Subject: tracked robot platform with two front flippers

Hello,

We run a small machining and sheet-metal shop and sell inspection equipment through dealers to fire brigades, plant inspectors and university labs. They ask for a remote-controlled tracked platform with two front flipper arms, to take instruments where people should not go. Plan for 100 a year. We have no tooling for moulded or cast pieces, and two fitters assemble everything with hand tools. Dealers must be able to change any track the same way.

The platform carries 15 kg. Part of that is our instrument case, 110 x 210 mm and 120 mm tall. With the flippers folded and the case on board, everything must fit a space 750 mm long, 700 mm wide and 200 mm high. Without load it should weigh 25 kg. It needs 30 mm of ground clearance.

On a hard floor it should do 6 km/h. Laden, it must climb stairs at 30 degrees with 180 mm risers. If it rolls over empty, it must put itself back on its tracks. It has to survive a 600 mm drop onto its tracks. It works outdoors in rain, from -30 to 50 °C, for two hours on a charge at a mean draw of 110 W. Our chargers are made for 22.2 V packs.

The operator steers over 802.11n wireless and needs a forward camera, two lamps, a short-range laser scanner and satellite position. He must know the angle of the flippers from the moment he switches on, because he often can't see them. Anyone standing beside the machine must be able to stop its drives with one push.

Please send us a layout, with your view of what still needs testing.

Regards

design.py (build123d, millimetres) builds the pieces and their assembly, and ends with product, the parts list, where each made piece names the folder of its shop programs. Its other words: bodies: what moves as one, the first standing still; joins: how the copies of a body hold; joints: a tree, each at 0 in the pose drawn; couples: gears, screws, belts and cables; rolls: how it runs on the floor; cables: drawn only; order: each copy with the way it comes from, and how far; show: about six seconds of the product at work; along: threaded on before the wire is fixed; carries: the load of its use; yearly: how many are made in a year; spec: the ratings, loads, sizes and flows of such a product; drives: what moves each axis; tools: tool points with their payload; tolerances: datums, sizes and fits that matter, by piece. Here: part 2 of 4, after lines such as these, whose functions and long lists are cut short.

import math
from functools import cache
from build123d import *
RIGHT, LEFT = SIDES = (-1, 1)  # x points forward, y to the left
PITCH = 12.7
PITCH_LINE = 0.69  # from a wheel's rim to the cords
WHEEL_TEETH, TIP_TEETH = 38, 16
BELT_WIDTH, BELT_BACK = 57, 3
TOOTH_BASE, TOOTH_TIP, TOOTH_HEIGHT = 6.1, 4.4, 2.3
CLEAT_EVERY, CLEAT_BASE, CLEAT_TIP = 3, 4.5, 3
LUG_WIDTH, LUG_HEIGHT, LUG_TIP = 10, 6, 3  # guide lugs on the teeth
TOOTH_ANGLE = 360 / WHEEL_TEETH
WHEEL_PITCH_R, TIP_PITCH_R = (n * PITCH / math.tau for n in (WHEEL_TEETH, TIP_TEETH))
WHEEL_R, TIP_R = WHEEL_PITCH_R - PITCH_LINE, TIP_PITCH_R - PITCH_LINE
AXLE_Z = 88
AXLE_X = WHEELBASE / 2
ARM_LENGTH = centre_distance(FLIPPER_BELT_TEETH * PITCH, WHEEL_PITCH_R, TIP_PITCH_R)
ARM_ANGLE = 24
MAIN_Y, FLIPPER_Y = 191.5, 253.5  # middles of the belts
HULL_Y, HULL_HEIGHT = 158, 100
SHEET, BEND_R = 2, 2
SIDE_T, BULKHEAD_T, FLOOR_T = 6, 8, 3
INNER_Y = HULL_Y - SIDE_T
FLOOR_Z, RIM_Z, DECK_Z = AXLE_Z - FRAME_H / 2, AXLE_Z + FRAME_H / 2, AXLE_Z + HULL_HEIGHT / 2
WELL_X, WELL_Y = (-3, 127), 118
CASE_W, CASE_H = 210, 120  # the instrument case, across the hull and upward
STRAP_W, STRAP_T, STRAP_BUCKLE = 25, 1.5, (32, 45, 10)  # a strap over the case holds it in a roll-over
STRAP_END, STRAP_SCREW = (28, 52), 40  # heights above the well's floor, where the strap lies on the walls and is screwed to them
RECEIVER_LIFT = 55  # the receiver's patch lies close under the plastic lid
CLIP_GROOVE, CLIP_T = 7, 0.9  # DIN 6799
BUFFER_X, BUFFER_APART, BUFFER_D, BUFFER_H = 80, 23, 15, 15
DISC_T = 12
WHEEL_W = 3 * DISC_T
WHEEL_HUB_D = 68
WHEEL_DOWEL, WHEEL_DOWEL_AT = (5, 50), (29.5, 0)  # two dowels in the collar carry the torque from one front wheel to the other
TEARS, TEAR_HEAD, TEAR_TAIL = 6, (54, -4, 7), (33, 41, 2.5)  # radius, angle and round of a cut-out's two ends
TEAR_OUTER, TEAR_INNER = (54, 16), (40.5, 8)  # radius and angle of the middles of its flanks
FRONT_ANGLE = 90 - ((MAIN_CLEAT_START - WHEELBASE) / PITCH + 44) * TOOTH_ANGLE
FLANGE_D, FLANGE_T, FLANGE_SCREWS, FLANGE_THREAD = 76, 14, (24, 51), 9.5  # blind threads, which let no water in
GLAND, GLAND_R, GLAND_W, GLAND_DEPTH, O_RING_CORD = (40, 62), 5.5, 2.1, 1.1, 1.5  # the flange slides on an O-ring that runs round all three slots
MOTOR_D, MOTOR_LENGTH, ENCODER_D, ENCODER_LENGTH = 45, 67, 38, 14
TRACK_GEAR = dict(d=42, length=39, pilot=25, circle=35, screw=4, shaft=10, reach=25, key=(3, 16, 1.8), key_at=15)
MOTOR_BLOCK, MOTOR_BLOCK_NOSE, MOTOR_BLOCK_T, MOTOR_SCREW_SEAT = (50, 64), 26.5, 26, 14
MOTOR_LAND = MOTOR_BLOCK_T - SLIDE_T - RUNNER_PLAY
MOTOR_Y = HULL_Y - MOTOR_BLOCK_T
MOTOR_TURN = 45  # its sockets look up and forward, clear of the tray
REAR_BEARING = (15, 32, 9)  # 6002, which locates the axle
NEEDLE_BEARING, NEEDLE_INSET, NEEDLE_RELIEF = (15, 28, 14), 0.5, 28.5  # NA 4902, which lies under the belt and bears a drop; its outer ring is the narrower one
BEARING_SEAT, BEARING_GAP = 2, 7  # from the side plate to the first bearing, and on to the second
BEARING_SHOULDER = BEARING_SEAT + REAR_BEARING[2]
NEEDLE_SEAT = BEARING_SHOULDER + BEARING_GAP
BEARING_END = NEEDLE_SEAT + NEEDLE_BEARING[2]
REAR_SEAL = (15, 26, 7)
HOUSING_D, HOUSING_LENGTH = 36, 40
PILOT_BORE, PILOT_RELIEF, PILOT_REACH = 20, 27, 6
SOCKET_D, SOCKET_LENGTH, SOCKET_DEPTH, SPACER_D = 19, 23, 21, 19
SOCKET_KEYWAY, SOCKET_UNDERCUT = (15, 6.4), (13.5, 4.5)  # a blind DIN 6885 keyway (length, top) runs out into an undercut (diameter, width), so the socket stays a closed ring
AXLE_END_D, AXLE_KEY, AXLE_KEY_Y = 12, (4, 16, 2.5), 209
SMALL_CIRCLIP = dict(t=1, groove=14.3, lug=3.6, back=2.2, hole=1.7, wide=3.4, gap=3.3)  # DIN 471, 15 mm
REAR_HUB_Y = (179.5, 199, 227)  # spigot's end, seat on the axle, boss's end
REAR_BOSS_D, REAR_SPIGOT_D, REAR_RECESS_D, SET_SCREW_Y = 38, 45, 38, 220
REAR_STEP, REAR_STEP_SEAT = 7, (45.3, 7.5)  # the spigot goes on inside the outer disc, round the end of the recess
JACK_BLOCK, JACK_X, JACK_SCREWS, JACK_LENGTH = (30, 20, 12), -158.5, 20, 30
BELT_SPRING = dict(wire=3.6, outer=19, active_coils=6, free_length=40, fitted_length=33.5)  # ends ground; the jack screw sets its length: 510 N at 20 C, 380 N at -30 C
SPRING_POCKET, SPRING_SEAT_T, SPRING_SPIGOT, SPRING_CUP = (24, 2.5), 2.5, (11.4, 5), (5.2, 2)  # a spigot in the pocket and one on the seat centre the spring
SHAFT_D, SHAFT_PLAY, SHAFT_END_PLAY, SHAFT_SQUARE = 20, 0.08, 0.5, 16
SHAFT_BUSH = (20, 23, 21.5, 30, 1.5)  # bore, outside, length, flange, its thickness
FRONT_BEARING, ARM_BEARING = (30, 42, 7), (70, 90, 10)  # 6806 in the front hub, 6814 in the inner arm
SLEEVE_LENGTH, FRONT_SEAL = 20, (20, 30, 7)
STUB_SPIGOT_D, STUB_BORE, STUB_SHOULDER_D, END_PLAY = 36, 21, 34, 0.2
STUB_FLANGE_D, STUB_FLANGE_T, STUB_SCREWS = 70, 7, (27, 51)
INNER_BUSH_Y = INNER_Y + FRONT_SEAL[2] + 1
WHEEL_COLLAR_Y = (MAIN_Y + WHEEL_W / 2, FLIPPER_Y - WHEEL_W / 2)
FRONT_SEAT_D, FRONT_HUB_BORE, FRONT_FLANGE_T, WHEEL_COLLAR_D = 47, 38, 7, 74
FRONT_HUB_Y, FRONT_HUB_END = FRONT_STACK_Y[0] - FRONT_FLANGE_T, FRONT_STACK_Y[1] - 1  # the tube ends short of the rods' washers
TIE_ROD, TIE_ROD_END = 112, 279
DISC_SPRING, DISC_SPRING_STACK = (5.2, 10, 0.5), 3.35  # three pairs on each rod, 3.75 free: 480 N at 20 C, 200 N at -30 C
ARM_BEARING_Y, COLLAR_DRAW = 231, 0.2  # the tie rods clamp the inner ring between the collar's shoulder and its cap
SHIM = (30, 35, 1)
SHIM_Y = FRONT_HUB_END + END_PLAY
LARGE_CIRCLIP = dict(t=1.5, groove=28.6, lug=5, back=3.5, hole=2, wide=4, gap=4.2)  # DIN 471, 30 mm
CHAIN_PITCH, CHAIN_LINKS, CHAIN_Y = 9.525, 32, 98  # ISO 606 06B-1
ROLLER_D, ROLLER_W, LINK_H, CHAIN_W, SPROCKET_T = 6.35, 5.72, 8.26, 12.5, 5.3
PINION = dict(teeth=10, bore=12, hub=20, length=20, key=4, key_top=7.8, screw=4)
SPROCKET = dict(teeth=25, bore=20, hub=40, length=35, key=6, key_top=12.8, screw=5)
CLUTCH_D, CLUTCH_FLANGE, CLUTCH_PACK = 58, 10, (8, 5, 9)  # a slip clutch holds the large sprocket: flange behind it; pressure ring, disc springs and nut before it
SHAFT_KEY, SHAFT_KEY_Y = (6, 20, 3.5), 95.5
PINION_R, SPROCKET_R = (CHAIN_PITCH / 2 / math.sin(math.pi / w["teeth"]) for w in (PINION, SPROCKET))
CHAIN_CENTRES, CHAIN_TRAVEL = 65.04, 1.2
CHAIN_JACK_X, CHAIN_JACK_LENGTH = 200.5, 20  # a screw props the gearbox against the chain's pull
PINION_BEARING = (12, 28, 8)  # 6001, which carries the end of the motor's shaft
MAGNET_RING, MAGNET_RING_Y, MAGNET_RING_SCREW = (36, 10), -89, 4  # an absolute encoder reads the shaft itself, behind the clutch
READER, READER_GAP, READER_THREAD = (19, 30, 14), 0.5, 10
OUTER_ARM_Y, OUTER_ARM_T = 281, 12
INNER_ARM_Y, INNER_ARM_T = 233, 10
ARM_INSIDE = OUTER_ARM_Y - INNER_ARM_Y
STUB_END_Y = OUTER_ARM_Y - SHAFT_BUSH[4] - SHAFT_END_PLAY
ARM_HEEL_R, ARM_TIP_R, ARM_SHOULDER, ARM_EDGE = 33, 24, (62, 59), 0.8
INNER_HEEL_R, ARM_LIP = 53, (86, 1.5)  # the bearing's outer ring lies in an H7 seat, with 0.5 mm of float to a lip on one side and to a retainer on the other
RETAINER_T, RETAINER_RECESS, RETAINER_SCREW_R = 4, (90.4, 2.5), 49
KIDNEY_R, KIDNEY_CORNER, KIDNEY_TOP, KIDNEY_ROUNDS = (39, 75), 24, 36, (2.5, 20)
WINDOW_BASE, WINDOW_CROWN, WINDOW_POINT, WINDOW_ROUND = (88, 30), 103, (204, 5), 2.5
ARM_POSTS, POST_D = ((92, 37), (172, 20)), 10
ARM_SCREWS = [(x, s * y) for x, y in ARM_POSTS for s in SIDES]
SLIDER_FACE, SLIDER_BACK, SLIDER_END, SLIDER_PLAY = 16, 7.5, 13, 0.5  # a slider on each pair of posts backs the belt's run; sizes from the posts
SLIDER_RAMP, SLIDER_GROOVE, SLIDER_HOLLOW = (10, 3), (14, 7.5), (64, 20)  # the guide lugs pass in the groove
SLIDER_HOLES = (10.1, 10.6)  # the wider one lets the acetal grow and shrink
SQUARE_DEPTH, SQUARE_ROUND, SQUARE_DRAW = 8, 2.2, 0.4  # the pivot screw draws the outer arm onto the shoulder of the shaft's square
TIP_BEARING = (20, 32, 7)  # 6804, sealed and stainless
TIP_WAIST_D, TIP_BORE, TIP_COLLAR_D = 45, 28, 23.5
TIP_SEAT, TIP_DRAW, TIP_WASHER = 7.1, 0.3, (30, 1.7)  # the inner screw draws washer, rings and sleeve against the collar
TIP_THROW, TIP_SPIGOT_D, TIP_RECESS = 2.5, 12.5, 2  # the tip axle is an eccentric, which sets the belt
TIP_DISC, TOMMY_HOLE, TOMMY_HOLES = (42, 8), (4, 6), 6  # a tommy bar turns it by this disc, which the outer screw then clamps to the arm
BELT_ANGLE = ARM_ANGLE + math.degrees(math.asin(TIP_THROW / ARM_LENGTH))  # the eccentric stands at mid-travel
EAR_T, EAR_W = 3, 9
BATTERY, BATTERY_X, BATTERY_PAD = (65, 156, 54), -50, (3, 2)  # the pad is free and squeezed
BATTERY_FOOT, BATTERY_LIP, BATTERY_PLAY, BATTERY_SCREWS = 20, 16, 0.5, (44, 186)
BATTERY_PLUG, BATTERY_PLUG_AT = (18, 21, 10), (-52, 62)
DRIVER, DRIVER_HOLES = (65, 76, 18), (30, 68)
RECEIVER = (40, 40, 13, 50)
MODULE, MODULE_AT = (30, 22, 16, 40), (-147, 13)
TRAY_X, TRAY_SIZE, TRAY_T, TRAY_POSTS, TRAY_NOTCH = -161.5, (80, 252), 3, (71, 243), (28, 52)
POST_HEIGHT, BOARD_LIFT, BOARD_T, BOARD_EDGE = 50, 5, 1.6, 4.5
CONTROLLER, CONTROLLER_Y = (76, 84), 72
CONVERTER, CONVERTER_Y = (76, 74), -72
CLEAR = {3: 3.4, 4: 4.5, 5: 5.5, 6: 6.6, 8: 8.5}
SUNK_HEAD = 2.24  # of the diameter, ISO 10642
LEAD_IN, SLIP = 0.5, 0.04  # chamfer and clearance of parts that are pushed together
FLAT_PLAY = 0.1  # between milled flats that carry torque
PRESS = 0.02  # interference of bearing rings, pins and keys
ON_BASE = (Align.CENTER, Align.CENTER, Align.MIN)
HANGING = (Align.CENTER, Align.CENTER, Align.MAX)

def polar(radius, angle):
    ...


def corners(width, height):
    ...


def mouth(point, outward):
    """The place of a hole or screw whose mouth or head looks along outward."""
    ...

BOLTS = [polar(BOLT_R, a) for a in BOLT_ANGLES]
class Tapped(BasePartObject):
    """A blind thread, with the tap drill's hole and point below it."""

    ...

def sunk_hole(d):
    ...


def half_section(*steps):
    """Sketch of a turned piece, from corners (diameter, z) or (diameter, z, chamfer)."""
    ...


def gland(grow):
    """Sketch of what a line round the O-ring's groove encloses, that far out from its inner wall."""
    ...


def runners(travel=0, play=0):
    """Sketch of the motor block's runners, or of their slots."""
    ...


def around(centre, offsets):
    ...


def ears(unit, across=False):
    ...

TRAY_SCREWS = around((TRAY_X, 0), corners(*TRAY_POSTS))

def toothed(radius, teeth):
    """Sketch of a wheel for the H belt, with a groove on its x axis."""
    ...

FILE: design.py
def teardrop():
    """Sketch of one curved cut-out: two round ends, joined by arcs that touch them."""
    head, tail = (Vector(polar(*end[:2])) for end in (TEAR_HEAD, TEAR_TAIL))
    flanks = []
    for middle, way in ((Vector(polar(*TEAR_OUTER)), 1), (Vector(polar(*TEAR_INNER)), -1)):
        on_head, on_tail = (end + end.normalized() * way * TEAR_HEAD[2] for end in (head, tail))
        for _ in range(20):
            centre = Edge.make_three_point_arc(on_head, middle, on_tail).arc_center
            on_head, on_tail = (end + (end - centre).normalized() * way * r for end, r in ((head, TEAR_HEAD[2]), (tail, TEAR_TAIL[2])))
        flanks.append((on_head, middle, on_tail))
    with BuildSketch() as drop:
        with BuildLine():
            outer, inner = (ThreePointArc(*flank) for flank in flanks)
            TangentArc(outer @ 0, inner @ 0, tangent=-(outer % 0))
            TangentArc(outer @ 1, inner @ 1, tangent=outer % 1)
        make_face()
    return drop.sketch


def stack_holes(dowel_hole=WHEEL_DOWEL[0] + 0.1, rod_hole=CLEAR[5]):
    """Sketch of the holes that run through a front double wheel."""
    with BuildSketch() as holes:
        with Locations(*BOLTS):
            Circle(rod_hole / 2)
        with Locations(WHEEL_DOWEL_AT):
            Circle(dowel_hole / 2)
    return holes.sketch


def make_front_disc():
    rim, drop = toothed(WHEEL_R, WHEEL_TEETH), teardrop()
    with BuildPart() as disc:
        with BuildSketch(Plane.XY.offset(-DISC_T / 2)):
            add(rim)
            add([place * drop for place in PolarLocations(0, TEARS)], mode=Mode.SUBTRACT)
        extrude(amount=DISC_T)
        Hole((FRONT_SEAT_D + 0.1) / 2)
        extrude(stack_holes(), DISC_T, both=True, mode=Mode.SUBTRACT)
    return disc.part


def stack_ring(outside, thickness):
    with BuildPart() as ring:
        Cylinder(outside / 2, thickness)
        Hole((FRONT_SEAT_D + 0.1) / 2)
        extrude(stack_holes(), thickness, both=True, mode=Mode.SUBTRACT)
    return ring.part


FRONT_HUB_LENGTH, WHEEL_COLLAR_LENGTH, COLLAR_CAP_T = FRONT_HUB_END - FRONT_HUB_Y, ARM_BEARING_Y - COLLAR_DRAW - WHEEL_COLLAR_Y[0], WHEEL_COLLAR_Y[1] - ARM_BEARING_Y


def make_wheel_spacer():
    return stack_ring(WHEEL_HUB_D, DISC_T)


def make_collar_cap():
    return stack_ring(WHEEL_COLLAR_D, COLLAR_CAP_T)


def make_front_hub():
    """Its flange begins at z = 0, toward the hull."""
    tube, seat, width, end = FRONT_SEAT_D - SLIP, FRONT_BEARING[1] - PRESS, FRONT_BEARING[2], FRONT_HUB_LENGTH
    with BuildPart() as hub:
        revolve(half_section((seat, 0, LEAD_IN), (WHEEL_HUB_D, 0, LEAD_IN), (WHEEL_HUB_D, FRONT_FLANGE_T, LEAD_IN), (tube, FRONT_FLANGE_T), (tube, end, LEAD_IN), (seat, end, LEAD_IN),
                             (seat, end - width), (FRONT_HUB_BORE, end - width), (FRONT_HUB_BORE, width), (seat, width)), Axis.Z)
        extrude(stack_holes(rod_hole=5), FRONT_FLANGE_T, mode=Mode.SUBTRACT)
    return hub.part


def make_wheel_collar():
    """Stands between the two wheels, from z = 0 on the main one, and carries the inner arm's bearing."""
    seat, shoulder, end = ARM_BEARING[0] + 1.5 * PRESS, ARM_BEARING_Y - ARM_BEARING[2] - WHEEL_COLLAR_Y[0], WHEEL_COLLAR_LENGTH
    with BuildPart() as collar:
        revolve(half_section((FRONT_SEAT_D, 0, LEAD_IN), (WHEEL_COLLAR_D, 0, LEAD_IN), (WHEEL_COLLAR_D, shoulder), (seat, shoulder), (seat, end, LEAD_IN), (FRONT_SEAT_D, end, LEAD_IN)), Axis.Z)
        extrude(stack_holes(WHEEL_DOWEL[0] - PRESS), end, mode=Mode.SUBTRACT)
    return collar.part


def make_tip_wheel():
    with BuildPart() as wheel:
        extrude(Plane.XY.offset(-WHEEL_W / 2) * toothed(TIP_R, TIP_TEETH), WHEEL_W)
        Cylinder(TIP_R + 1, DISC_T, mode=Mode.SUBTRACT)  # way for the guide lugs
        Cylinder(TIP_WAIST_D / 2, DISC_T)
        Hole(TIP_BORE / 2)
        with Locations(*[mouth((0, 0, s * WHEEL_W / 2), (0, 0, s)) for s in SIDES]):
            Cylinder((TIP_BEARING[1] - PRESS) / 2, TIP_SEAT, align=HANGING, mode=Mode.SUBTRACT)
    return wheel.part


# ---------------------------------------------------------------- track drive; z = 0 is the outside of the side plate

def key_seat(key, radius, z, tight=0):
    """Sketch of the floor of a keyway for a DIN 6885 key (width, length, depth), on the +x side of a shaft."""
    width, length, depth = key
    with BuildSketch(Plane((radius - depth, 0, z), x_dir=(0, 0, 1), z_dir=(1, 0, 0))) as slot:
        SlotOverall(length, width - tight)
    return slot.sketch


def make_bearing_housing():
    seat, needle, end = REAR_BEARING[1], NEEDLE_BEARING[1] - PRESS, BEARING_END - NEEDLE_INSET  # the ball bearing slides into its H7 seat, the needle bearing is pressed
    with BuildPart() as housing:
        revolve(half_section((seat, 0, LEAD_IN), (FLANGE_D, 0, 0.3), (FLANGE_D, FLANGE_T, LEAD_IN), (HOUSING_D, FLANGE_T), (HOUSING_D, HOUSING_LENGTH, LEAD_IN),
                             (REAR_SEAL[1], HOUSING_LENGTH, LEAD_IN), (REAR_SEAL[1], end), (needle, end), (needle, NEEDLE_SEAT), (NEEDLE_RELIEF, NEEDLE_SEAT - 1),
                             (NEEDLE_RELIEF, BEARING_SHOULDER), (seat, BEARING_SHOULDER)), Axis.Z)
        with Locations(*[mouth((x, y, 0), (0, 0, -1)) for x, y in corners(*FLANGE_SCREWS)]):
            Tapped(5, FLANGE_THREAD)
    return housing.part


def make_pilot_sleeve():
    """Centres the motor block on the bearing housing, and shuts the ball bearing in."""
    wide, narrow, top, land = REAR_BEARING[1] - SLIP, TRACK_GEAR["pilot"] - SLIP, BEARING_SEAT - END_PLAY, MOTOR_LAND - MOTOR_BLOCK_T
    with BuildPart() as sleeve:
        revolve(half_section((PILOT_BORE, land - PILOT_REACH), (narrow, land - PILOT_REACH, LEAD_IN), (narrow, land), (wide, land), (wide, top, LEAD_IN),
                             (PILOT_RELIEF, top), (PILOT_RELIEF, top - 1), (PILOT_BORE, top - 1)), Axis.Z)
    return sleeve.part


AXLE_SEAT, AXLE_END = REAR_HUB_Y[1] - HULL_Y, REAR_HUB_Y[2] - HULL_Y - 0.5
AXLE_START = BEARING_SEAT - SOCKET_LENGTH
UNDERCUT_ENDS = (AXLE_START + SOCKET_KEYWAY[0], AXLE_START + SOCKET_KEYWAY[0] + SOCKET_UNDERCUT[1])


def make_rear_axle():
    d, bore, groove, end_d = REAR_BEARING[0] + PRESS / 2, TRACK_GEAR["shaft"] + 0.03, BEARING_END + SMALL_CIRCLIP["t"] + 0.1, AXLE_END_D - SLIP
    floor = AXLE_START + SOCKET_DEPTH
    with BuildPart() as axle:
        revolve(half_section((0, floor + 0.3 * bore), (bore, floor), (bore, AXLE_START, LEAD_IN), (SOCKET_D, AXLE_START, LEAD_IN), (SOCKET_D, BEARING_SEAT), (d, BEARING_SEAT),
                             (d, BEARING_END), (SMALL_CIRCLIP["groove"], BEARING_END), (SMALL_CIRCLIP["groove"], groove), (d, groove), (d, AXLE_SEAT, LEAD_IN),
                             (end_d, AXLE_SEAT), (end_d, AXLE_END, LEAD_IN), (0, AXLE_END)), Axis.Z)
        extrude(key_seat(AXLE_KEY, AXLE_END_D / 2, AXLE_KEY_Y - HULL_Y, PRESS), AXLE_END_D, mode=Mode.SUBTRACT)
        with Locations((0, 0, UNDERCUT_ENDS[0])):
            Cylinder(SOCKET_UNDERCUT[0] / 2, SOCKET_UNDERCUT[1], align=ON_BASE, mode=Mode.SUBTRACT)
            Box(SOCKET_KEYWAY[1], TRACK_GEAR["key"][0] + FLAT_PLAY, SOCKET_KEYWAY[0], align=(Align.MIN, Align.CENTER, Align.MAX), mode=Mode.SUBTRACT)
        with Locations((0, 0, AXLE_END)):
            Tapped(5, 10)
    return axle.part


def make_bearing_spacer():
    with BuildPart() as ring:
        revolve(half_section((REAR_BEARING[0] + 0.2, 0), (SPACER_D, 0), (SPACER_D, BEARING_GAP), (REAR_BEARING[0] + 0.2, BEARING_GAP)), Axis.Z)
    return ring.part


HUB_KEYWAY_TOP = AXLE_END_D / 2 + 1.8


def make_rear_hub():
    spigot, seat, end = (y - HULL_Y for y in REAR_HUB_Y)
    back, front = (MAIN_Y - HULL_Y + s * DISC_T / 2 for s in SIDES)
    with BuildPart() as hub:
        revolve(half_section((REAR_RECESS_D, spigot), (REAR_SPIGOT_D, spigot, LEAD_IN), (REAR_SPIGOT_D, back), (WHEEL_HUB_D, back, LEAD_IN), (WHEEL_HUB_D, front, LEAD_IN),
                             (REAR_SPIGOT_D, front), (REAR_SPIGOT_D, front + REAR_STEP, LEAD_IN), (REAR_BOSS_D, front + REAR_STEP), (REAR_BOSS_D, end, 1), (AXLE_END_D, end),
                             (AXLE_END_D, seat), (REAR_RECESS_D, seat)), Axis.Z)
        with Locations((0, 0, seat)):
            Box(HUB_KEYWAY_TOP, AXLE_KEY[0], end - seat, align=(Align.MIN, Align.CENTER, Align.MIN), mode=Mode.SUBTRACT)
        with Locations(*BOLTS):  # tapped; the discs are screwed on from both sides
            Hole(4 / 2)
        with Locations(mouth((REAR_BOSS_D / 2, 0, SET_SCREW_Y - HULL_Y), (1, 0, 0))):
            Cylinder(5 / 2, REAR_BOSS_D / 2, align=HANGING, mode=Mode.SUBTRACT)
    return hub.part


def gear_screws(gear, turn=0):
    return [polar(gear["circle"] / 2, angle + turn) for angle in range(45, 360, 90)]


SPRING_HEIGHT = INNER_Y - JACK_BLOCK[1] / 2 - MOTOR_Y


def motor_block_outline():
    with BuildSketch() as outline, Locations((MOTOR_BLOCK_NOSE - MOTOR_BLOCK[0] / 2, 0)):
        RectangleRounded(*MOTOR_BLOCK, 4)
    return outline.sketch


def make_motor_block():
    """The motor sits on z = 0, and the runners bear on the housing's flange; the spring pushes on its nose."""
    with BuildPart() as block:
        extrude(motor_block_outline(), MOTOR_LAND)
        extrude(runners(), MOTOR_BLOCK_T)
        Hole(TRACK_GEAR["pilot"] / 2)
        with Locations(*corners(*FLANGE_SCREWS)):
            Hole(CLEAR[5] / 2)
        with Locations((0, 0, MOTOR_LAND)), Locations(*gear_screws(TRACK_GEAR, MOTOR_TURN)):
            CounterBoreHole(CLEAR[4] / 2, 7.5 / 2, MOTOR_LAND - MOTOR_SCREW_SEAT)
        with Locations(mouth((MOTOR_BLOCK_NOSE, 0, SPRING_HEIGHT), (1, 0, 0))):
            Cylinder(SPRING_POCKET[0] / 2, SPRING_POCKET[1], align=HANGING, mode=Mode.SUBTRACT)
            Cylinder(SPRING_SPIGOT[0] / 2, SPRING_POCKET[1], align=HANGING)
    return block.part


def make_belt_spring():
    with BuildPart() as coil:
        Cylinder(BELT_SPRING["outer"] / 2, BELT_SPRING["fitted_length"], align=ON_BASE)
        Hole(BELT_SPRING["outer"] / 2 - BELT_SPRING["wire"])
    return coil.part


def make_spring_seat():
    """The spring ends at z = 0, and the jack screw's tip stands in the cup."""
    (spigot, length), (cup, depth), top = SPRING_SPIGOT, SPRING_CUP, SPRING_SEAT_T
    with BuildPart() as seat:
        revolve(half_section((0, -length), (spigot, -length, LEAD_IN), (spigot, 0), (BELT_SPRING["outer"], 0), (BELT_SPRING["outer"], top, LEAD_IN), (cup, top), (cup, top - depth),
                             (0, top - depth)), Axis.Z)
    return seat.part


def make_jack_block():
    """Its face y = 0 lies on the side plate; the jack screw runs along z."""
    width, height, thick = JACK_BLOCK
    with BuildPart() as block:
        Box(width, height, thick, align=(Align.CENTER, Align.MIN, Align.CENTER))
        with Locations((0, height / 2)):
            Hole(5 / 2)
        with Locations(*[mouth((s * JACK_SCREWS / 2, 0, 0), (0, -1, 0)) for s in SIDES]):
            Tapped(4, 11)
    return block.part


# ---------------------------------------------------------------- flipper pivot and arms

def make_front_stub():
    d, end, bore = FRONT_BEARING[0] - PRESS / 2, STUB_END_Y - HULL_Y, SHAFT_BUSH[1]
    inner_seat, outer_seat = INNER_BUSH_Y + SLEEVE_LENGTH - HULL_Y, end - SHAFT_BUSH[2]
    shoulder, groove = FRONT_HUB_Y - HULL_Y, SHIM_Y + SHIM[2] - HULL_Y
    groove_end, seal_end, spigot = groove + LARGE_CIRCLIP["t"] + 0.1, FRONT_SEAL[2] + 0.5 - SIDE_T, STUB_SPIGOT_D - SLIP
    with BuildPart() as stub:
        revolve(half_section((FRONT_SEAL[1], -SIDE_T, LEAD_IN), (spigot, -SIDE_T, LEAD_IN), (spigot, 0), (STUB_FLANGE_D, 0, LEAD_IN), (STUB_FLANGE_D, STUB_FLANGE_T, LEAD_IN),
                             (STUB_SHOULDER_D, STUB_FLANGE_T), (STUB_SHOULDER_D, shoulder), (d, shoulder), (d, groove), (LARGE_CIRCLIP["groove"], groove),
                             (LARGE_CIRCLIP["groove"], groove_end), (d, groove_end), (d, end, LEAD_IN), (bore, end, LEAD_IN), (bore, outer_seat), (STUB_BORE, outer_seat),
                             (STUB_BORE, inner_seat), (bore, inner_seat), (bore, seal_end, LEAD_IN), (FRONT_SEAL[1], seal_end)), Axis.Z)
        with Locations(*corners(*STUB_SCREWS)):
            Hole(5 / 2)
    return stub.part


SHAFT_END = OUTER_ARM_Y + SQUARE_DEPTH - SQUARE_DRAW


def make_flipper_shaft():
    with BuildPart() as shaft:
        Cylinder((SHAFT_D - SHAFT_PLAY) / 2, 2 * SHAFT_END)
        chamfer(shaft.edges().filter_by(GeomType.CIRCLE), LEAD_IN)
        with BuildSketch(Plane.XY.offset(OUTER_ARM_Y), Plane.XY.offset(-SHAFT_END)):  # square ends keep the arms in phase
            Circle(SHAFT_D)
            Rectangle(SHAFT_SQUARE - FLAT_PLAY, SHAFT_SQUARE - FLAT_PLAY, mode=Mode.SUBTRACT)
        extrude(amount=SHAFT_END - OUTER_ARM_Y, mode=Mode.SUBTRACT)
        extrude(key_seat(SHAFT_KEY, SHAFT_D / 2, SHAFT_KEY_Y, PRESS), SHAFT_D, mode=Mode.SUBTRACT)
        with Locations(*[mouth((0, 0, s * SHAFT_END), (0, 0, s)) for s in SIDES]):
            Tapped(8, 18)
    return shaft.part


def touching(centre, radius, point, way):
    """Where a line from the point touches the circle, on the side given by way."""
    ray = Vector(point) - Vector(centre)
    return Vector(centre) + ray.normalized().rotate(Axis.Z, way * math.degrees(math.acos(radius / ray.length))) * radius


def arm_plate(heel_r, thickness):
    """The inside lies on z = 0."""
    flip = lambda p: (Vector(p).X, -Vector(p).Y)
    heel, tip = touching((0, 0), heel_r, ARM_SHOULDER, 1), touching((ARM_LENGTH, 0), ARM_TIP_R, ARM_SHOULDER, -1)
    with BuildPart() as plate:
        with BuildSketch() as outline:
            with BuildLine():
                Polyline(heel, ARM_SHOULDER, tip)
                ThreePointArc(tip, (ARM_LENGTH + ARM_TIP_R, 0), flip(tip))
                Polyline(flip(tip), flip(ARM_SHOULDER), flip(heel))
                ThreePointArc(flip(heel), (-heel_r, 0), heel)
            make_face()
            fillet([v for v in outline.vertices() if abs(v.X - ARM_SHOULDER[0]) < 1e-6], 12)
        extrude(amount=thickness)
        with BuildSketch() as window:
            with BuildLine():
                ThreePointArc(WINDOW_BASE, (WINDOW_CROWN, 0), flip(WINDOW_BASE))
                Polyline(flip(WINDOW_BASE), flip(WINDOW_POINT), WINDOW_POINT, WINDOW_BASE)
            make_face()
            fillet(window.vertices(), WINDOW_ROUND)
        extrude(amount=thickness, mode=Mode.SUBTRACT)
        chamfer(plate.faces().sort_by(Axis.Z)[-1].edges(), ARM_EDGE)
        with Locations((0, 0, thickness)):
            with Locations(*ARM_SCREWS):
                sunk_hole(3)
            with Locations((ARM_LENGTH, 0)):
                sunk_hole(8)
        with Locations((ARM_LENGTH, 0)):  # seat of the tip axle
            Cylinder((TIP_SPIGOT_D + 0.1) / 2, TIP_RECESS + TIP_DRAW, align=ON_BASE, mode=Mode.SUBTRACT)
    return plate.part


def make_outer_arm():
    inner, outer = ((math.sqrt(r * r - y * y), y) for r, y in zip(KIDNEY_R, (KIDNEY_CORNER, KIDNEY_TOP)))
    with BuildPart() as plate:
        add(arm_plate(ARM_HEEL_R, OUTER_ARM_T))
        with BuildSketch() as kidney:
            with BuildLine():
                for (x, y), r in zip((inner, outer), KIDNEY_R):
                    ThreePointArc((x, y), (r, 0), (x, -y))
                for s in SIDES:
                    Line((inner[0], s * inner[1]), (outer[0], s * outer[1]))
            make_face()
            fillet(kidney.vertices().group_by(Axis.X)[-1], KIDNEY_ROUNDS[1])
            fillet(kidney.vertices().group_by(Axis.X)[0], KIDNEY_ROUNDS[0])
        extrude(amount=OUTER_ARM_T, mode=Mode.SUBTRACT)
        with BuildSketch():
            RectangleRounded(SHAFT_SQUARE, SHAFT_SQUARE, SQUARE_ROUND)
        extrude(amount=SQUARE_DEPTH, mode=Mode.SUBTRACT)
        Hole(CLEAR[8] / 2)
    return plate.part


RETAINER_SCREWS = [polar(RETAINER_SCREW_R, angle) for angle in range(45, 360, 90)]


def make_inner_arm():
    with BuildPart() as plate:
        add(arm_plate(INNER_HEEL_R, INNER_ARM_T))
        with Locations((0, 0, INNER_ARM_T)):
            CounterBoreHole(ARM_LIP[0] / 2, ARM_BEARING[1] / 2, INNER_ARM_T - ARM_LIP[1])
        with Locations(*RETAINER_SCREWS):
            Hole(3 / 2)
    return plate.part


def make_arm_retainer():
    """Its top lies on the inner arm."""
    with BuildPart() as ring:
        Cylinder(INNER_HEEL_R, RETAINER_T, align=ON_BASE)
        with Locations((0, 0, RETAINER_T)):
            CounterBoreHole(ARM_LIP[0] / 2, RETAINER_RECESS[0] / 2, RETAINER_RECESS[1])
        with Locations(*RETAINER_SCREWS):
            Hole(CLEAR[3] / 2)
    return ring.part


POST_LINE = Vector(ARM_POSTS[1]) - Vector(ARM_POSTS[0])

SLIDER_POSTS = [(s * POST_LINE.length / 2, 0) for s in SIDES]
SLIDER_LENGTH, SLIDER_W = POST_LINE.length + 2 * SLIDER_END, ARM_INSIDE - SLIDER_PLAY
LUG_LANE = FLIPPER_Y - INNER_ARM_Y - ARM_INSIDE / 2


def make_belt_slider():
    """Origin midway between its posts and between the arms; the belt runs over its +y face."""
    end, (ramp, drop) = SLIDER_LENGTH / 2, SLIDER_RAMP
    half = [(end, -SLIDER_BACK), (end, SLIDER_FACE - drop), (end - ramp, SLIDER_FACE)]
    with BuildPart() as slider:
        with BuildSketch() as outline:
            Polygon(*half, *[(-x, y) for x, y in half[::-1]], align=None)
            fillet(outline.vertices(), 4)
            SlotOverall(*SLIDER_HOLLOW, align=(Align.CENTER, Align.MAX), mode=Mode.SUBTRACT)
        extrude(amount=SLIDER_W / 2, both=True)
        for post, d in zip(SLIDER_POSTS, SLIDER_HOLES):
            with Locations(post):
                Hole(d / 2)
        with Locations(mouth((0, SLIDER_FACE, LUG_LANE), (0, 1, 0))):
            Box(SLIDER_GROOVE[0], SLIDER_LENGTH, SLIDER_GROOVE[1], align=HANGING, mode=Mode.SUBTRACT)
    return slider.part


def make_arm_post():
    with BuildPart() as post:
        Cylinder(POST_D / 2, ARM_INSIDE)
        chamfer(post.edges().filter_by(GeomType.CIRCLE), LEAD_IN)
        with Locations(*[mouth((0, 0, s * ARM_INSIDE / 2), (0, 0, s)) for s in SIDES]):
            Tapped(3, 11)
    return post.part


TIP_AXLE_ENDS = (INNER_ARM_Y + TIP_DRAW - FLIPPER_Y, OUTER_ARM_Y - FLIPPER_Y)
TIP_WASHER_T, TIP_SLEEVE_LENGTH, TIP_SLEEVE_BORE = FLIPPER_Y - WHEEL_W / 2 - INNER_ARM_Y, WHEEL_W - 2 * TIP_BEARING[2], TIP_BEARING[0] + 0.1
TOMMY_MOUTHS = [(*polar(TIP_DISC[0] / 2, n * 360 / TOMMY_HOLES), TIP_AXLE_ENDS[1] - TIP_DISC[1] / 2) for n in range(TOMMY_HOLES)]


def make_tip_axle():
    """z = 0 is the middle of the tip wheel; the spigots lie off the axis, toward +x."""
    (start, end), collar, d, (disc, thick) = TIP_AXLE_ENDS, WHEEL_W / 2, TIP_BEARING[0] - PRESS / 2, TIP_DISC
    ends = [mouth((TIP_THROW, 0, z + s * TIP_RECESS), (0, 0, s)) for z, s in zip(TIP_AXLE_ENDS, SIDES)]
    with BuildPart() as axle:
        revolve(half_section((0, start), (d, start, 0.2), (d, collar), (TIP_COLLAR_D, collar), (TIP_COLLAR_D, end - thick), (disc, end - thick), (disc, end), (0, end)), Axis.Z)
        with Locations(*[mouth((x, y, z), (x, y, 0)) for x, y, z in TOMMY_MOUTHS]):
            Cylinder(TOMMY_HOLE[0] / 2, TOMMY_HOLE[1], align=HANGING, mode=Mode.SUBTRACT)
        with Locations(*ends):
            Cylinder(TIP_SPIGOT_D / 2, TIP_RECESS, align=HANGING)
            Tapped(8, 14)
    return axle.part


def make_tip_washer():
    """Its wide face lies on the arm, its narrow one on the inner ring."""
    d, step = TIP_WASHER
    with BuildPart() as washer:
        revolve(half_section((TIP_SLEEVE_BORE, 0), (d, 0), (d, step), (TIP_COLLAR_D, step), (TIP_COLLAR_D, TIP_WASHER_T), (TIP_SLEEVE_BORE, TIP_WASHER_T)), Axis.Z)
    return washer.part


def make_tip_sleeve():
    with BuildPart() as sleeve:
        Cylinder(TIP_COLLAR_D / 2, TIP_SLEEVE_LENGTH)
        Hole(TIP_SLEEVE_BORE / 2)
    return sleeve.part


# ---------------------------------------------------------------- battery box, tray and boards

BATTERY_TOP = BATTERY[2] + 2 * BATTERY_PAD[1]
BATTERY_ROOM = (BATTERY[0] + 2 * BATTERY_PLAY, BATTERY[1] + 2 * BATTERY_PLAY)
BATTERY_BOX_W, BATTERY_LIP_W = BATTERY_ROOM[0] - 2 * (BEND_R + SHEET), BATTERY_ROOM[1] - 2 * (BEND_R + SHEET)


def folded(*path):
    """Sketch of a bent strip, from the corners of its middle line."""
    with BuildSketch() as strip:
        with BuildLine():
            FilletPolyline(*path, radius=BEND_R + SHEET / 2)
        trace(line_width=SHEET)
    return strip.sketch


def make_battery_box():
    lip, wall, top = (BATTERY_ROOM[0] + SHEET) / 2, (BATTERY_ROOM[1] + SHEET) / 2, BATTERY_TOP + SHEET / 2
    toe = BATTERY_ROOM[1] / 2 + BATTERY_FOOT
    hat = folded((-toe, SHEET / 2), (-wall, SHEET / 2), (-wall, top), (wall, top), (wall, SHEET / 2), (toe, SHEET / 2))
    lips = folded((-lip, BATTERY_TOP - BATTERY_LIP), (-lip, top), (lip, top), (lip, BATTERY_TOP - BATTERY_LIP))
    with BuildPart() as box:
        extrude(Plane.YZ * hat, BATTERY_BOX_W / 2, both=True)
        extrude(Plane.XZ * lips, BATTERY_LIP_W / 2, both=True)
        with Locations(*corners(*BATTERY_SCREWS)):
            Hole(4 / 2)
    return box.part


def make_battery_pad():
    with BuildPart() as pad:
        with BuildSketch():
            RectangleRounded(*BATTERY[:2], 4)
        extrude(amount=BATTERY_PAD[0])
    return pad.part


def board_holes(size):
    return corners(size[0] - 2 * BOARD_EDGE, size[1] - 2 * BOARD_EDGE)


BOARD_SCREWS = around((TRAY_X, CONTROLLER_Y), board_holes(CONTROLLER)) + around((TRAY_X, CONVERTER_Y), board_holes(CONVERTER))
MODULE_SCREWS = [place for s in SIDES for place in around((MODULE_AT[0], s * MODULE_AT[1]), ears(MODULE))]


def make_board_tray():
    with BuildPart() as tray:
        with BuildSketch() as outline:
            Rectangle(*TRAY_SIZE)
            with Locations((-TRAY_SIZE[0] / 2, 0)):  # the encoder cables rise here
                Rectangle(2 * TRAY_NOTCH[0], TRAY_NOTCH[1], mode=Mode.SUBTRACT)
            fillet(outline.vertices(), 3)
        extrude(amount=TRAY_T)
        for places, d in ((TRAY_SCREWS, CLEAR[3]), (BOARD_SCREWS + MODULE_SCREWS, 3)):
            with Locations(*around((-TRAY_X, 0), places)):
                Hole(d / 2)
    return tray.part


def bare_board(size):
    with BuildPart() as board:
        with BuildSketch():
            Rectangle(*size)
            with Locations(*board_holes(size)):
                Circle(3.2 / 2, mode=Mode.SUBTRACT)
        extrude(amount=BOARD_T)
    return board.part


def make_controller_board():
    return bare_board(CONTROLLER)


def make_converter_board():
    return bare_board(CONVERTER)


# ---------------------------------------------------------------- bought parts: fasteners, bearings, seals

CAP_HEAD = {3: (5.5, 2.5), 4: (7, 3), 5: (8.5, 4)}  # ISO 4762: diameter and key
BUTTON_HEAD = {3: (5.7, 2), 4: (7.6, 2.5), 5: (9.5, 3), 8: (14, 5)}  # ISO 7380; ISO 10642 takes the same keys
HEX_HEAD = {5: (8, 3.5)}  # ISO 4017: across flats and height
SET_KEY = {4: 2, 5: 2.5, 6: 3}  # ISO 4026
NUT_M5, THIN_NUT_M5, WASHER_M5, HUB_WASHER = (8, 4.7), (8, 2.5), (5.3, 10, 1), (5.3, 15, 2)
BALL_RINGS = {REAR_BEARING: (20.4, 20.9), TIP_BEARING: (23.8, 24.3), PINION_BEARING: (17.1, 17.6),  # outside of the inner ring, inside of the outer
              FRONT_BEARING: (35.5, 36), ARM_BEARING: (79.5, 80), NEEDLE_BEARING: (20, 20.5)}
GROMMET_LIP, GROMMET_GRIP, GROMMET_SLIT = 2, 1, 0.2
BUFFER_PLATE, BUFFER_STUD, BUFFER_NUT = 1.5, 6, (6.2, 5)
POST_FLATS, POST_THREAD, POST_STUD = 5.5, 10, 6
# The inertial unit stands clear of the box's wet bottom on two standoffs
INERTIAL_M = 3  # both threads, major diameter
INERTIAL_PITCH = 0.5  # thread pitch
INERTIAL_L = 15  # length of the hexagon, the height that it gives
INERTIAL_STUD = 6  # stud length
INERTIAL_AF = 5.5  # width across flats
INERTIAL_DEPTH = 6  # female thread depth


def hexagon(flats, plane=Plane.XY):
    with BuildSketch(plane) as outline:
        RegularPolygon(flats / 2, 6, major_radius=False)
    return outline.sketch


@cache
def screw(head, d, length):
    tip = [(d, -length, 0.12 * d), (0, -length)]
    with BuildPart() as bolt:
        if head == "cap":
            top, (wide, key) = d, CAP_HEAD[d]
            revolve(half_section((0, top), (wide, top, 0.08 * d), (wide, 0), (d, 0), *tip), Axis.Z)
        elif head == "button":
            top, (wide, key) = 0.55 * d, BUTTON_HEAD[d]
            revolve(half_section((0, top), (wide, top), (wide, 0), (d, 0), *tip), Axis.Z)
            fillet(bolt.edges().sort_by(Axis.Z)[-1], 0.85 * top)
        elif head == "hex":
            flats, top = HEX_HEAD[d]
            revolve(half_section((0, 0), (d, 0), *tip), Axis.Z)
            extrude(hexagon(flats), top)
            return bolt.part
        elif head == "sunk":
            top, key = 0, BUTTON_HEAD[d][1]
            revolve(half_section((0, 0), (SUNK_HEAD * d, 0), (d, (1 - SUNK_HEAD) * d / 2), *tip), Axis.Z)
        else:
            top, key = 0, SET_KEY[d]
            revolve(half_section((0, 0), (d, 0), *tip), Axis.Z)
        extrude(hexagon(key, Plane.XY.offset(top)), -0.4 * d, mode=Mode.SUBTRACT)
    return bolt.part


def ring(bore, outside, length, start=0):
    with BuildPart() as part:
        revolve(half_section((bore, start), (outside, start), (outside, start + length), (bore, start + length)), Axis.Z)
    return part.part


def dowel(d, length):
    with BuildPart() as pin:
        revolve(half_section((0, 0), (d, 0, d / 10), (d, length, d / 10), (0, length)), Axis.Z)
    return pin.part


def tie_rod():
    with BuildPart() as rod:
        revolve(half_section((0, 0), (5, 0), (5, -TIE_ROD, 0.6), (0, -TIE_ROD)), Axis.Z)
    return rod.part


def nut(d, flats, height):
    with BuildPart() as part:
        extrude(hexagon(flats), height)
        Hole(d / 2)
    return part.part


def inner_ring(bearing):
    return ring(bearing[0], BALL_RINGS[bearing][0], bearing[2])


def outer_ring(bearing, inset=0):
    return ring(BALL_RINGS[bearing][1], bearing[1], bearing[2] - 2 * inset, inset)


def disc_springs():
    """Three nested pairs, face to face, as they are squeezed; the stack stands on its outer edge."""
    (bore, outside, t), top = DISC_SPRING, DISC_SPRING_STACK
    pair, cone, land = 2 * t, top / 3 - 2 * t, 0.8
    with BuildPart() as stack:
        revolve(half_section((bore, cone), (outside - land, 0), (outside, 0), (outside, pair), (bore + land, pair + cone), (outside, pair + 2 * cone), (outside, top - cone),
                             (bore + land, top), (bore, top), (bore, top - pair), (outside - land, top - pair - cone), (bore, top - pair - 2 * cone)), Axis.Z)
    return stack.part


def flanged_bush(bore, outside, length, flange, lip):
    with BuildPart() as bush:
        revolve(half_section((bore, lip, 0.3), (flange, lip), (flange, 0), (outside, 0), (outside, lip - length, LEAD_IN), (bore, lip - length)), Axis.Z)
    return bush.part


def shaft_seal(d, outside, width):
    """The air side lies on z = 0."""
    case = [(0.93, 0), (1, 0.1), (1, 0.9), (0.93, 1), (0.76, 1), (0.72, 0.95), (0.72, 0.28)]
    lip = [(0.3, 0.28), (0.25, 0.42), (0.3, 0.56), (0.36, 0.88), (0.23, 0.95), (0, 0.72), (0.2, 0.28), (0.22, 0)]
    with BuildPart() as seal:
        revolve(half_section(*[(d + a * (outside - d), b * width) for a, b in case], *[(d + 2 * a * width, b * width) for a, b in lip]), Axis.Z)
    return seal.part


def o_ring():
    """As it lies in its groove, about z = 0."""
    path = gland(GLAND_W / 2).wire()
    with BuildPart() as seal:
        with BuildSketch(Plane(path @ 0, z_dir=path % 0)):
            Circle(O_RING_CORD / 2)
        sweep(path=path)
    return seal.part


def circlip(t, groove, lug, back, hole, wide, gap):
    inner, across = groove / 2, (gap + wide) / 2
    below = (Align.CENTER, Align.MAX)
    with BuildPart() as clip:
        with BuildSketch():
            with Locations((0, 0.2 * back)):
                Circle(inner + 0.8 * back)
            with Locations(*[(s * across, -0.6 * inner) for s in SIDES]):
                Rectangle(wide, inner + lug, align=below)
            Circle(inner + lug, mode=Mode.INTERSECT)
            Circle(inner, mode=Mode.SUBTRACT)
            Rectangle(gap, inner + 2 * lug, align=below, mode=Mode.SUBTRACT)
            with Locations(*[(s * across, -math.sqrt((inner + lug - hole) ** 2 - across ** 2)) for s in SIDES]):
                Circle(hole / 2, mode=Mode.SUBTRACT)
        extrude(amount=t)
    return clip.part


def e_clip():
    with BuildPart() as clip:
        with BuildSketch():
            Circle(CLIP_GROOVE)
            Circle(CLIP_GROOVE / 2, mode=Mode.SUBTRACT)
            Polygon((0, -2.5), (CLIP_GROOVE, -3.5), (CLIP_GROOVE, 3.5), (0, 2.5), align=None, mode=Mode.SUBTRACT)
        extrude(amount=CLIP_T)
    return clip.part


def parallel_key(key, radius, z):
    with BuildPart() as bar:
        extrude(key_seat(key, radius, z), key[0])
    return bar.part


def grommet(hole, bore, panel):
    outside, half = hole + 2 * GROMMET_GRIP, panel / 2
    side = [(hole, half), (outside, half), (outside, half + GROMMET_LIP, 0.8), (bore, half + GROMMET_LIP, 0.4)]
    with BuildPart() as part:
        revolve(half_section(*side, *[(d, -z, *edge) for d, z, *edge in side[::-1]]), Axis.Z)
        Box(outside, GROMMET_SLIT, 2 * (panel + GROMMET_LIP), align=(Align.MIN, Align.CENTER, Align.CENTER), mode=Mode.SUBTRACT)
    return part.part


def buffer_stud():
    with BuildPart() as plate:
        revolve(half_section((0, BUFFER_PLATE), (BUFFER_D - 0.6, BUFFER_PLATE), (BUFFER_D - 0.6, 0), (4, 0), (4, -BUFFER_STUD, LEAD_IN), (0, -BUFFER_STUD)), Axis.Z)
    return plate.part


def buffer_rubber():
    top, floor = BUFFER_H - BUFFER_PLATE, BUFFER_H - BUFFER_NUT[1] - 1
    with BuildPart() as rubber:
        revolve(half_section((0, BUFFER_PLATE), (BUFFER_D, BUFFER_PLATE), (BUFFER_D, top), (BUFFER_NUT[0], top), (BUFFER_NUT[0], floor), (0, floor)), Axis.Z)
    return rubber.part


def buffer_nut():
    top, floor = BUFFER_H - BUFFER_PLATE, BUFFER_H - BUFFER_NUT[1]
    with BuildPart() as plate:
        revolve(half_section((0, floor - 1), (BUFFER_NUT[0], floor - 1), (BUFFER_NUT[0], top), (BUFFER_D - 0.6, top), (BUFFER_D - 0.6, BUFFER_H), (4, BUFFER_H), (4, floor), (0, floor)), Axis.Z)
    return plate.part


def tray_post():
    with BuildPart() as post:
        extrude(hexagon(POST_FLATS), POST_HEIGHT)
        with Locations(mouth((0, 0, 0), (0, 0, -1)), (0, 0, POST_HEIGHT)):
            Cylinder(3 / 2, POST_THREAD, align=HANGING, mode=Mode.SUBTRACT)
    return post.part


def make_inertial_standoff():
    up, down = (Align.CENTER, Align.CENTER, Align.MIN), (Align.CENTER, Align.CENTER, Align.MAX)
    with BuildPart() as standoff:
        Cylinder(0.59 * INERTIAL_AF, INERTIAL_L, align=up)
        chamfer(standoff.edges().filter_by(GeomType.CIRCLE), 0.08 * INERTIAL_AF)  # turned ends, which cut the hexagon's corners
        with BuildSketch():
            RegularPolygon(INERTIAL_AF / 2, 6, major_radius=False, rotation=30)
        extrude(amount=INERTIAL_L, mode=Mode.INTERSECT)
        with Locations((0, 0, INERTIAL_L)):
            Cylinder(INERTIAL_M / 2, INERTIAL_DEPTH, align=down, mode=Mode.SUBTRACT)  # female thread, at its major diameter
        Cylinder(INERTIAL_M / 2 - 0.65 * INERTIAL_PITCH, 1.5 * INERTIAL_PITCH, align=down)  # undercut
        with Locations((0, 0, -1.5 * INERTIAL_PITCH)):
            Cylinder(INERTIAL_M / 2, INERTIAL_STUD - 1.5 * INERTIAL_PITCH, align=down)  # stud
        chamfer(standoff.edges().group_by(Axis.Z)[0], 0.6 * INERTIAL_PITCH)
    return standoff.part


def case_strap():
    """As it lies over the case, which stands on z = 0."""
    outside, inside = ([(WELL_Y - t, z) for z in STRAP_END] + [(CASE_W / 2 + STRAP_T - t, CASE_H + STRAP_T - t)] for t in (0, STRAP_T))
    with BuildPart() as strap:
        with BuildSketch(Plane.YZ):
            Polygon(*outside, *[(-y, z) for y, z in outside[::-1] + inside], *inside[::-1], align=None)
        extrude(amount=STRAP_W / 2, both=True)
        with Locations(mouth((0, 0, STRAP_SCREW), (0, 1, 0))):
            Hole(CLEAR[5] / 2)
    return strap.part


def case_buckle():
    with BuildPart() as buckle:
        Box(*STRAP_BUCKLE, align=ON_BASE)
    return buckle.part


def receiver_post():
    with BuildPart() as post:
        extrude(hexagon(POST_FLATS), RECEIVER_LIFT)
        Cylinder(3 / 2, POST_STUD, align=HANGING)
        with Locations((0, 0, RECEIVER_LIFT)):
            Cylinder(3 / 2, POST_THREAD, align=HANGING, mode=Mode.SUBTRACT)
    return post.part


# ---------------------------------------------------------------- bought parts: belts, chain, gearmotors

def on_loop(radii, teeth, distance, step):
    """The place so many pitches along a loop, clockwise from where it leaves the top of the wheel at the origin; y points outward."""
    (r1, r2), (n1, n2, pitch) = radii, teeth
    lean = math.asin((r1 - r2) / distance)
    run, wrap, top = distance * math.cos(lean) / pitch, n2 * (0.5 - lean / math.pi), 90 - math.degrees(lean)
    if step < run:
        x, r, angle, on = 0, r1, top, step
    elif step < run + wrap:
        x, r, angle, on = distance, r2, top - (step - run) * 360 / n2, 0
    elif step < 2 * run + wrap:
        x, r, angle, on = distance, r2, -top, step - run - wrap
    else:
        x, r, angle, on = 0, r1, -top - (step - 2 * run - wrap) * 360 / n1, 0
    return Pos(x, 0) * Rot(0, 0, angle - 90) * Pos(on * pitch, r)


def wrapping(r1, r2, distance):
    """Sketch of what a taut loop round two wheels encloses."""
    top = math.degrees(math.acos((r1 - r2) / distance))
    (x1, y1), (x2, y2) = polar(r1, top), polar(r2, top)
    with BuildSketch() as inside:
        with BuildLine():
            ThreePointArc((x1, y1), (-r1, 0), (x1, -y1))
            ThreePointArc((distance + x2, y2), (distance + r2, 0), (distance + x2, -y2))
            for s in SIDES:
                Line((x1, s * y1), (distance + x2, s * y2))
        make_face()
    return inside.sketch


def cleated_belt(small_teeth, distance, count, first_tooth, first_cleat):
    """The large wheel turns about the origin; first_tooth and first_cleat are in pitches."""
    small_r = small_teeth * PITCH / math.tau
    along = lambda start, every: [on_loop((WHEEL_PITCH_R, small_r), (WHEEL_TEETH, small_teeth, PITCH), distance, (start + k) % count) for k in range(0, count, every)]
    outside, inside = (wrapping(WHEEL_R + t, small_r - PITCH_LINE + t, distance) for t in (BELT_BACK, 0))
    crest = -PITCH_LINE - TOOTH_HEIGHT
    flare = (TOOTH_BASE - TOOTH_TIP) / TOOTH_HEIGHT
    rib = lambda base, tip, foot, top: Face(Wire.make_polygon([(s * base / 2, foot) for s in SIDES] + [(-s * tip / 2, top) for s in SIDES]))
    tooth = rib(TOOTH_BASE + flare * PITCH_LINE, TOOTH_TIP, 0, crest)
    cleat = rib(CLEAT_BASE, CLEAT_TIP, 0, AXLE_Z - WHEEL_PITCH_R - 0.01)
    lug = rib(TOOTH_TIP, LUG_TIP, crest, crest - LUG_HEIGHT)
    with BuildPart() as belt:
        with BuildSketch(Plane.XY.offset(-BELT_WIDTH / 2)):
            add(outside)
            add(inside, mode=Mode.SUBTRACT)
            add([place * tooth for place in along(first_tooth, 1)] + [place * cleat for place in along(first_cleat, CLEAT_EVERY)])
        extrude(amount=BELT_WIDTH)
        with BuildSketch(Plane.XY.offset(-LUG_WIDTH / 2)):
            add([place * lug for place in along(first_tooth, 1)])
        extrude(amount=LUG_WIDTH)
    return belt.part


# The teeth of the flipper belts, and the rollers of the chain, lie in the grooves of their wheels.
BELT_TOP = math.degrees(math.acos((WHEEL_PITCH_R - TIP_PITCH_R) / ARM_LENGTH))
BELT_RUN = ARM_LENGTH * math.sin(math.radians(BELT_TOP)) / PITCH
FLIPPER_BELT_START = (BELT_TOP + BELT_ANGLE - FRONT_ANGLE) / TOOTH_ANGLE % 1
TIP_ANGLE = BELT_ANGLE + BELT_TOP - (FLIPPER_BELT_START - BELT_RUN) * 360 / TIP_TEETH
CHAIN_TOP = math.degrees(math.acos((PINION_R - SPROCKET_R) / CHAIN_CENTRES))
CHAIN_RUN = CHAIN_CENTRES * math.sin(math.radians(CHAIN_TOP)) / CHAIN_PITCH
CHAIN_START = (CHAIN_RUN + (CHAIN_TOP - ARM_ANGLE) * SPROCKET["teeth"] / 360) % 1
PINION_ANGLE = CHAIN_TOP - CHAIN_START * 360 / PINION["teeth"]


def roller_chain():
    pins = [on_loop((PINION_R, SPROCKET_R), (PINION["teeth"], SPROCKET["teeth"], CHAIN_PITCH), CHAIN_CENTRES, CHAIN_START + k).position for k in range(CHAIN_LINKS)]
    links = [Location((p + q) / 2, (0, 0, math.degrees(math.atan2(q.Y - p.Y, q.X - p.X)))) for p, q in zip(pins, pins[1:] + pins[:1])]
    plate = (CHAIN_W - ROLLER_W) / 4 - 0.3
    with BuildPart() as chain:
        for row, inside in enumerate((ROLLER_W / 2, ROLLER_W / 2 + plate)):
            with BuildSketch(Plane.XY.offset(inside), Plane.XY.offset(-inside - plate)), Locations(*links[row::2]):
                SlotCenterToCenter(CHAIN_PITCH, LINK_H - 0.2 * row)
            extrude(amount=plate)
        with Locations(*pins):
            Cylinder(ROLLER_D / 2, ROLLER_W)
            Cylinder(ROLLER_D / 4, CHAIN_W)
    return chain.part


def sprocket(teeth, bore, hub, length, key, key_top, **_):
    """The teeth are centred on z = 0, with a gap and the keyway on +x."""
    pitch_r, seat, half = CHAIN_PITCH / 2 / math.sin(math.pi / teeth), 0.505 * ROLLER_D, SPROCKET_T / 2
    spread, tip_r = 70 - 45 / teeth, pitch_r + 0.28 * ROLLER_D
    end = Vector(pitch_r, 0) + Vector(polar(seat, 180 - spread))
    far = end + Vector(polar(ROLLER_D, 90 - spread))
    with BuildSketch() as gap:
        with BuildLine():
            ThreePointArc(end, (pitch_r - seat, 0), (end.X, -end.Y))
            Polyline(end, far, (far.X, -far.Y), (end.X, -end.Y))
        make_face()
    with BuildPart() as wheel:
        revolve(half_section((bore, -half), (2 * tip_r, -half, 1), (2 * tip_r, half, 1), (hub, half), (hub, length - half), (bore, length - half)), Axis.Z)
        with BuildSketch(Plane.XY.offset(-half)):
            add([place * gap.sketch for place in PolarLocations(0, teeth)])
        extrude(amount=SPROCKET_T, mode=Mode.SUBTRACT)
        Box(key_top, key, 2 * length, align=(Align.MIN, Align.CENTER, Align.CENTER), mode=Mode.SUBTRACT)
    return wheel.part


PINION_SCREW, CLUTCH_SCREW = (PINION["hub"], PINION["length"] / 2), (CLUTCH_D, -(SPROCKET_T + CLUTCH_FLANGE) / 2)  # diameter and place where a set screw goes in


def pinion():
    with BuildPart() as wheel:
        add(sprocket(**PINION))
        with Locations(mouth((0, -PINION_SCREW[0] / 2, PINION_SCREW[1]), (0, -1, 0))):
            Cylinder(PINION["screw"] / 2, PINION_SCREW[0] / 2, align=HANGING, mode=Mode.SUBTRACT)
    return wheel.part


def slip_clutch():
    """The large sprocket between the friction faces of its hub."""
    half, bore, hub, (pressure, springs, lock) = SPROCKET_T / 2, SPROCKET["bore"], SPROCKET["hub"], CLUTCH_PACK
    back, seat, front = -half - CLUTCH_FLANGE, half + pressure, half + pressure + springs
    with BuildPart() as clutch:
        revolve(half_section((bore, back, LEAD_IN), (CLUTCH_D, back, 1), (CLUTCH_D, -half), (bore, -half)), Axis.Z)
        revolve(half_section((hub, half), (CLUTCH_D, half), (CLUTCH_D, seat), (CLUTCH_D - 2, seat), (hub + 6, front), (CLUTCH_D - 4, front), (CLUTCH_D - 4, front + lock, 1),
                             (hub, front + lock)), Axis.Z)
        Box(SPROCKET["key_top"], SPROCKET["key"], -2 * back, align=(Align.MIN, Align.CENTER, Align.CENTER), mode=Mode.SUBTRACT)
        add(sprocket(**SPROCKET))
        with Locations(mouth((0, -CLUTCH_SCREW[0] / 2, CLUTCH_SCREW[1]), (0, -1, 0))):
            Cylinder(SPROCKET["screw"] / 2, CLUTCH_SCREW[0] / 2, align=HANGING, mode=Mode.SUBTRACT)
    return clutch.part


GEAR_THREAD, GEAR_SPIGOT, MOTOR_SOCKET = 10, 2, (10, 3.5)  # depth of the tapped holes, height of the pilot, width and height of a socket


def motor_sockets(gear):
    """Power and encoder socket of a gearmotor, as (x, z)."""
    back = -gear["length"] - MOTOR_LENGTH
    return (MOTOR_D / 2 + MOTOR_SOCKET[1], back + 8), (ENCODER_D / 2 + MOTOR_SOCKET[1], back - ENCODER_LENGTH / 2)


def gearmotor(gear):
    """The mounting face lies on z = 0."""
    joint, back = -gear["length"], -gear["length"] - MOTOR_LENGTH
    end, bore = back - ENCODER_LENGTH, gear["shaft"] + 0.1
    with BuildPart() as motor:
        revolve(half_section((0, -GEAR_THREAD), (bore, -GEAR_THREAD), (bore, GEAR_SPIGOT), (gear["pilot"] - SLIP, GEAR_SPIGOT, LEAD_IN), (gear["pilot"] - SLIP, 0),
                             (gear["d"], 0, LEAD_IN), (gear["d"], joint), (MOTOR_D, joint), (MOTOR_D, back, 1), (ENCODER_D, back), (ENCODER_D, end, 1), (0, end)), Axis.Z)
        for x, z in motor_sockets(gear):
            with Locations((x / 2, 0, z)):
                Box(x, MOTOR_SOCKET[0], MOTOR_SOCKET[0])
        with Locations(*gear_screws(gear)):
            Cylinder(gear["screw"] / 2, GEAR_THREAD, align=HANGING, mode=Mode.SUBTRACT)
    return motor.part


def motor_shaft(gear):
    with BuildPart() as shaft:
        revolve(half_section((0, -GEAR_THREAD), (gear["shaft"], -GEAR_THREAD), (gear["shaft"], gear["reach"], LEAD_IN), (0, gear["reach"])), Axis.Z)
        extrude(key_seat(gear["key"], gear["shaft"] / 2, gear["key_at"]), gear["key"][0])
    return shaft.part


# ---------------------------------------------------------------- bought parts: electrics

NECK_D, NECK_LENGTH, COLLAR_D, COLLAR_H, PANEL_NUT = 22, 14, 29.5, 11, (29, 6)  # IEC 60947-5-1, 22 mm hole
STEM_D, STEM_SEAT = 18, 5
STOP_NECK, STOP_COLLAR, STOP_STEM, STOP_HEAD, STOP_RISE, STOP_TRAVEL = (16, 17), (24, 7), 14, (40, 9), 21, 4  # the stop button
SWITCH_BLOCK = (30, 30, 22)
SWITCH_LEVER, SWITCH_STUDS = (34, 7, 12), ((16, 14), 6, 12)  # length, width, height; distances, thread, length
SOCKET_D_THREAD, SOCKET_FLANGE, SOCKET_FRONT, SOCKET_BACK, SOCKET_NUT = 16, (19, 2.5), 15, 12, (18, 2)
DRIVER_CASE, DRIVER_TERMINALS = (58, 10), 26  # width and height of the case; from its middle to a row of terminals
SMA_NUT, SMA_THREAD = (8, 2), 9
RECEIVER_PATCH, RECEIVER_SOCKET = 25, (-10, -12, -3)  # its socket looks down


def eared_unit(size, poles=()):
    """A case with a mounting ear at each end, and terminals or sockets in its top."""
    length, width, height, holes = size
    with BuildPart() as unit:
        with BuildSketch():
            SlotCenterToCenter(holes, EAR_W)
        extrude(amount=EAR_T)
        with BuildSketch():
            RectangleRounded(length, width, 2)
        extrude(amount=height - 2)
        with BuildSketch(), Locations(*poles):
            Rectangle(6, 6)
        extrude(amount=height)
        with Locations(*ears(size)):
            Hole(CLEAR[3] / 2)
    return unit.part


def receiver():
    with BuildPart() as unit:
        add(eared_unit(RECEIVER, [(0, 0)]))
        Box(RECEIVER_PATCH, RECEIVER_PATCH, RECEIVER[2], align=ON_BASE)
        with Locations(RECEIVER_SOCKET):
            Box(6, 6, -RECEIVER_SOCKET[2], align=ON_BASE)
    return unit.part


def magnet_ring():
    d, width = MAGNET_RING
    with BuildPart() as hub:
        revolve(half_section((SHAFT_D, 0, LEAD_IN), (d, 0), (d, width), (SHAFT_D, width, LEAD_IN)), Axis.Z)
        with Locations(mouth((0, -d / 2, width / 2), (0, -1, 0))):
            Cylinder(MAGNET_RING_SCREW / 2, d / 2, align=HANGING, mode=Mode.SUBTRACT)
    return hub.part


READER_SCREWS = [(CHAIN_JACK_X - AXLE_X, s * JACK_SCREWS / 2) for s in SIDES]  # the holes that carry the jack block on the other rib


def ring_reader():
    """Origin on the flipper shaft; it lies on the rib with z = 0."""
    with BuildPart() as case:
        with BuildSketch(), Locations((-MAGNET_RING[0] / 2 - READER_GAP, 0)):
            RectangleRounded(*READER[:2], 2, align=(Align.MAX, Align.CENTER))
        extrude(amount=READER[2])
        with Locations(*READER_SCREWS):
            Cylinder(4 / 2, READER_THREAD, align=ON_BASE, mode=Mode.SUBTRACT)
    return case.part


def motor_driver():
    length, width, height = DRIVER
    with BuildPart() as driver:
        Box(length, width, EAR_T, align=ON_BASE)
        Box(length, *DRIVER_CASE, align=ON_BASE)
        with Locations(*[(s * DRIVER_TERMINALS, 0) for s in SIDES]):
            Box(11, DRIVER_CASE[0] - 4, height, align=ON_BASE)
        with GridLocations(6, 0, 6, 1):  # fins
            Box(2, DRIVER_CASE[0], height, align=ON_BASE)
        with Locations(*corners(*DRIVER_HOLES)):
            Hole(CLEAR[3] / 2)
    return driver.part


def battery():
    with BuildPart() as pack:
        Box(*BATTERY, align=ON_BASE)
        fillet(pack.edges().filter_by(Axis.Y), 3)
        with Locations((-BATTERY[0] / 2, BATTERY_PLUG_AT[0], BATTERY_PLUG_AT[1] - FLOOR_Z - BATTERY_PAD[1])):
            Box(*BATTERY_PLUG, align=(Align.MAX, Align.CENTER, Align.CENTER))
    return pack.part
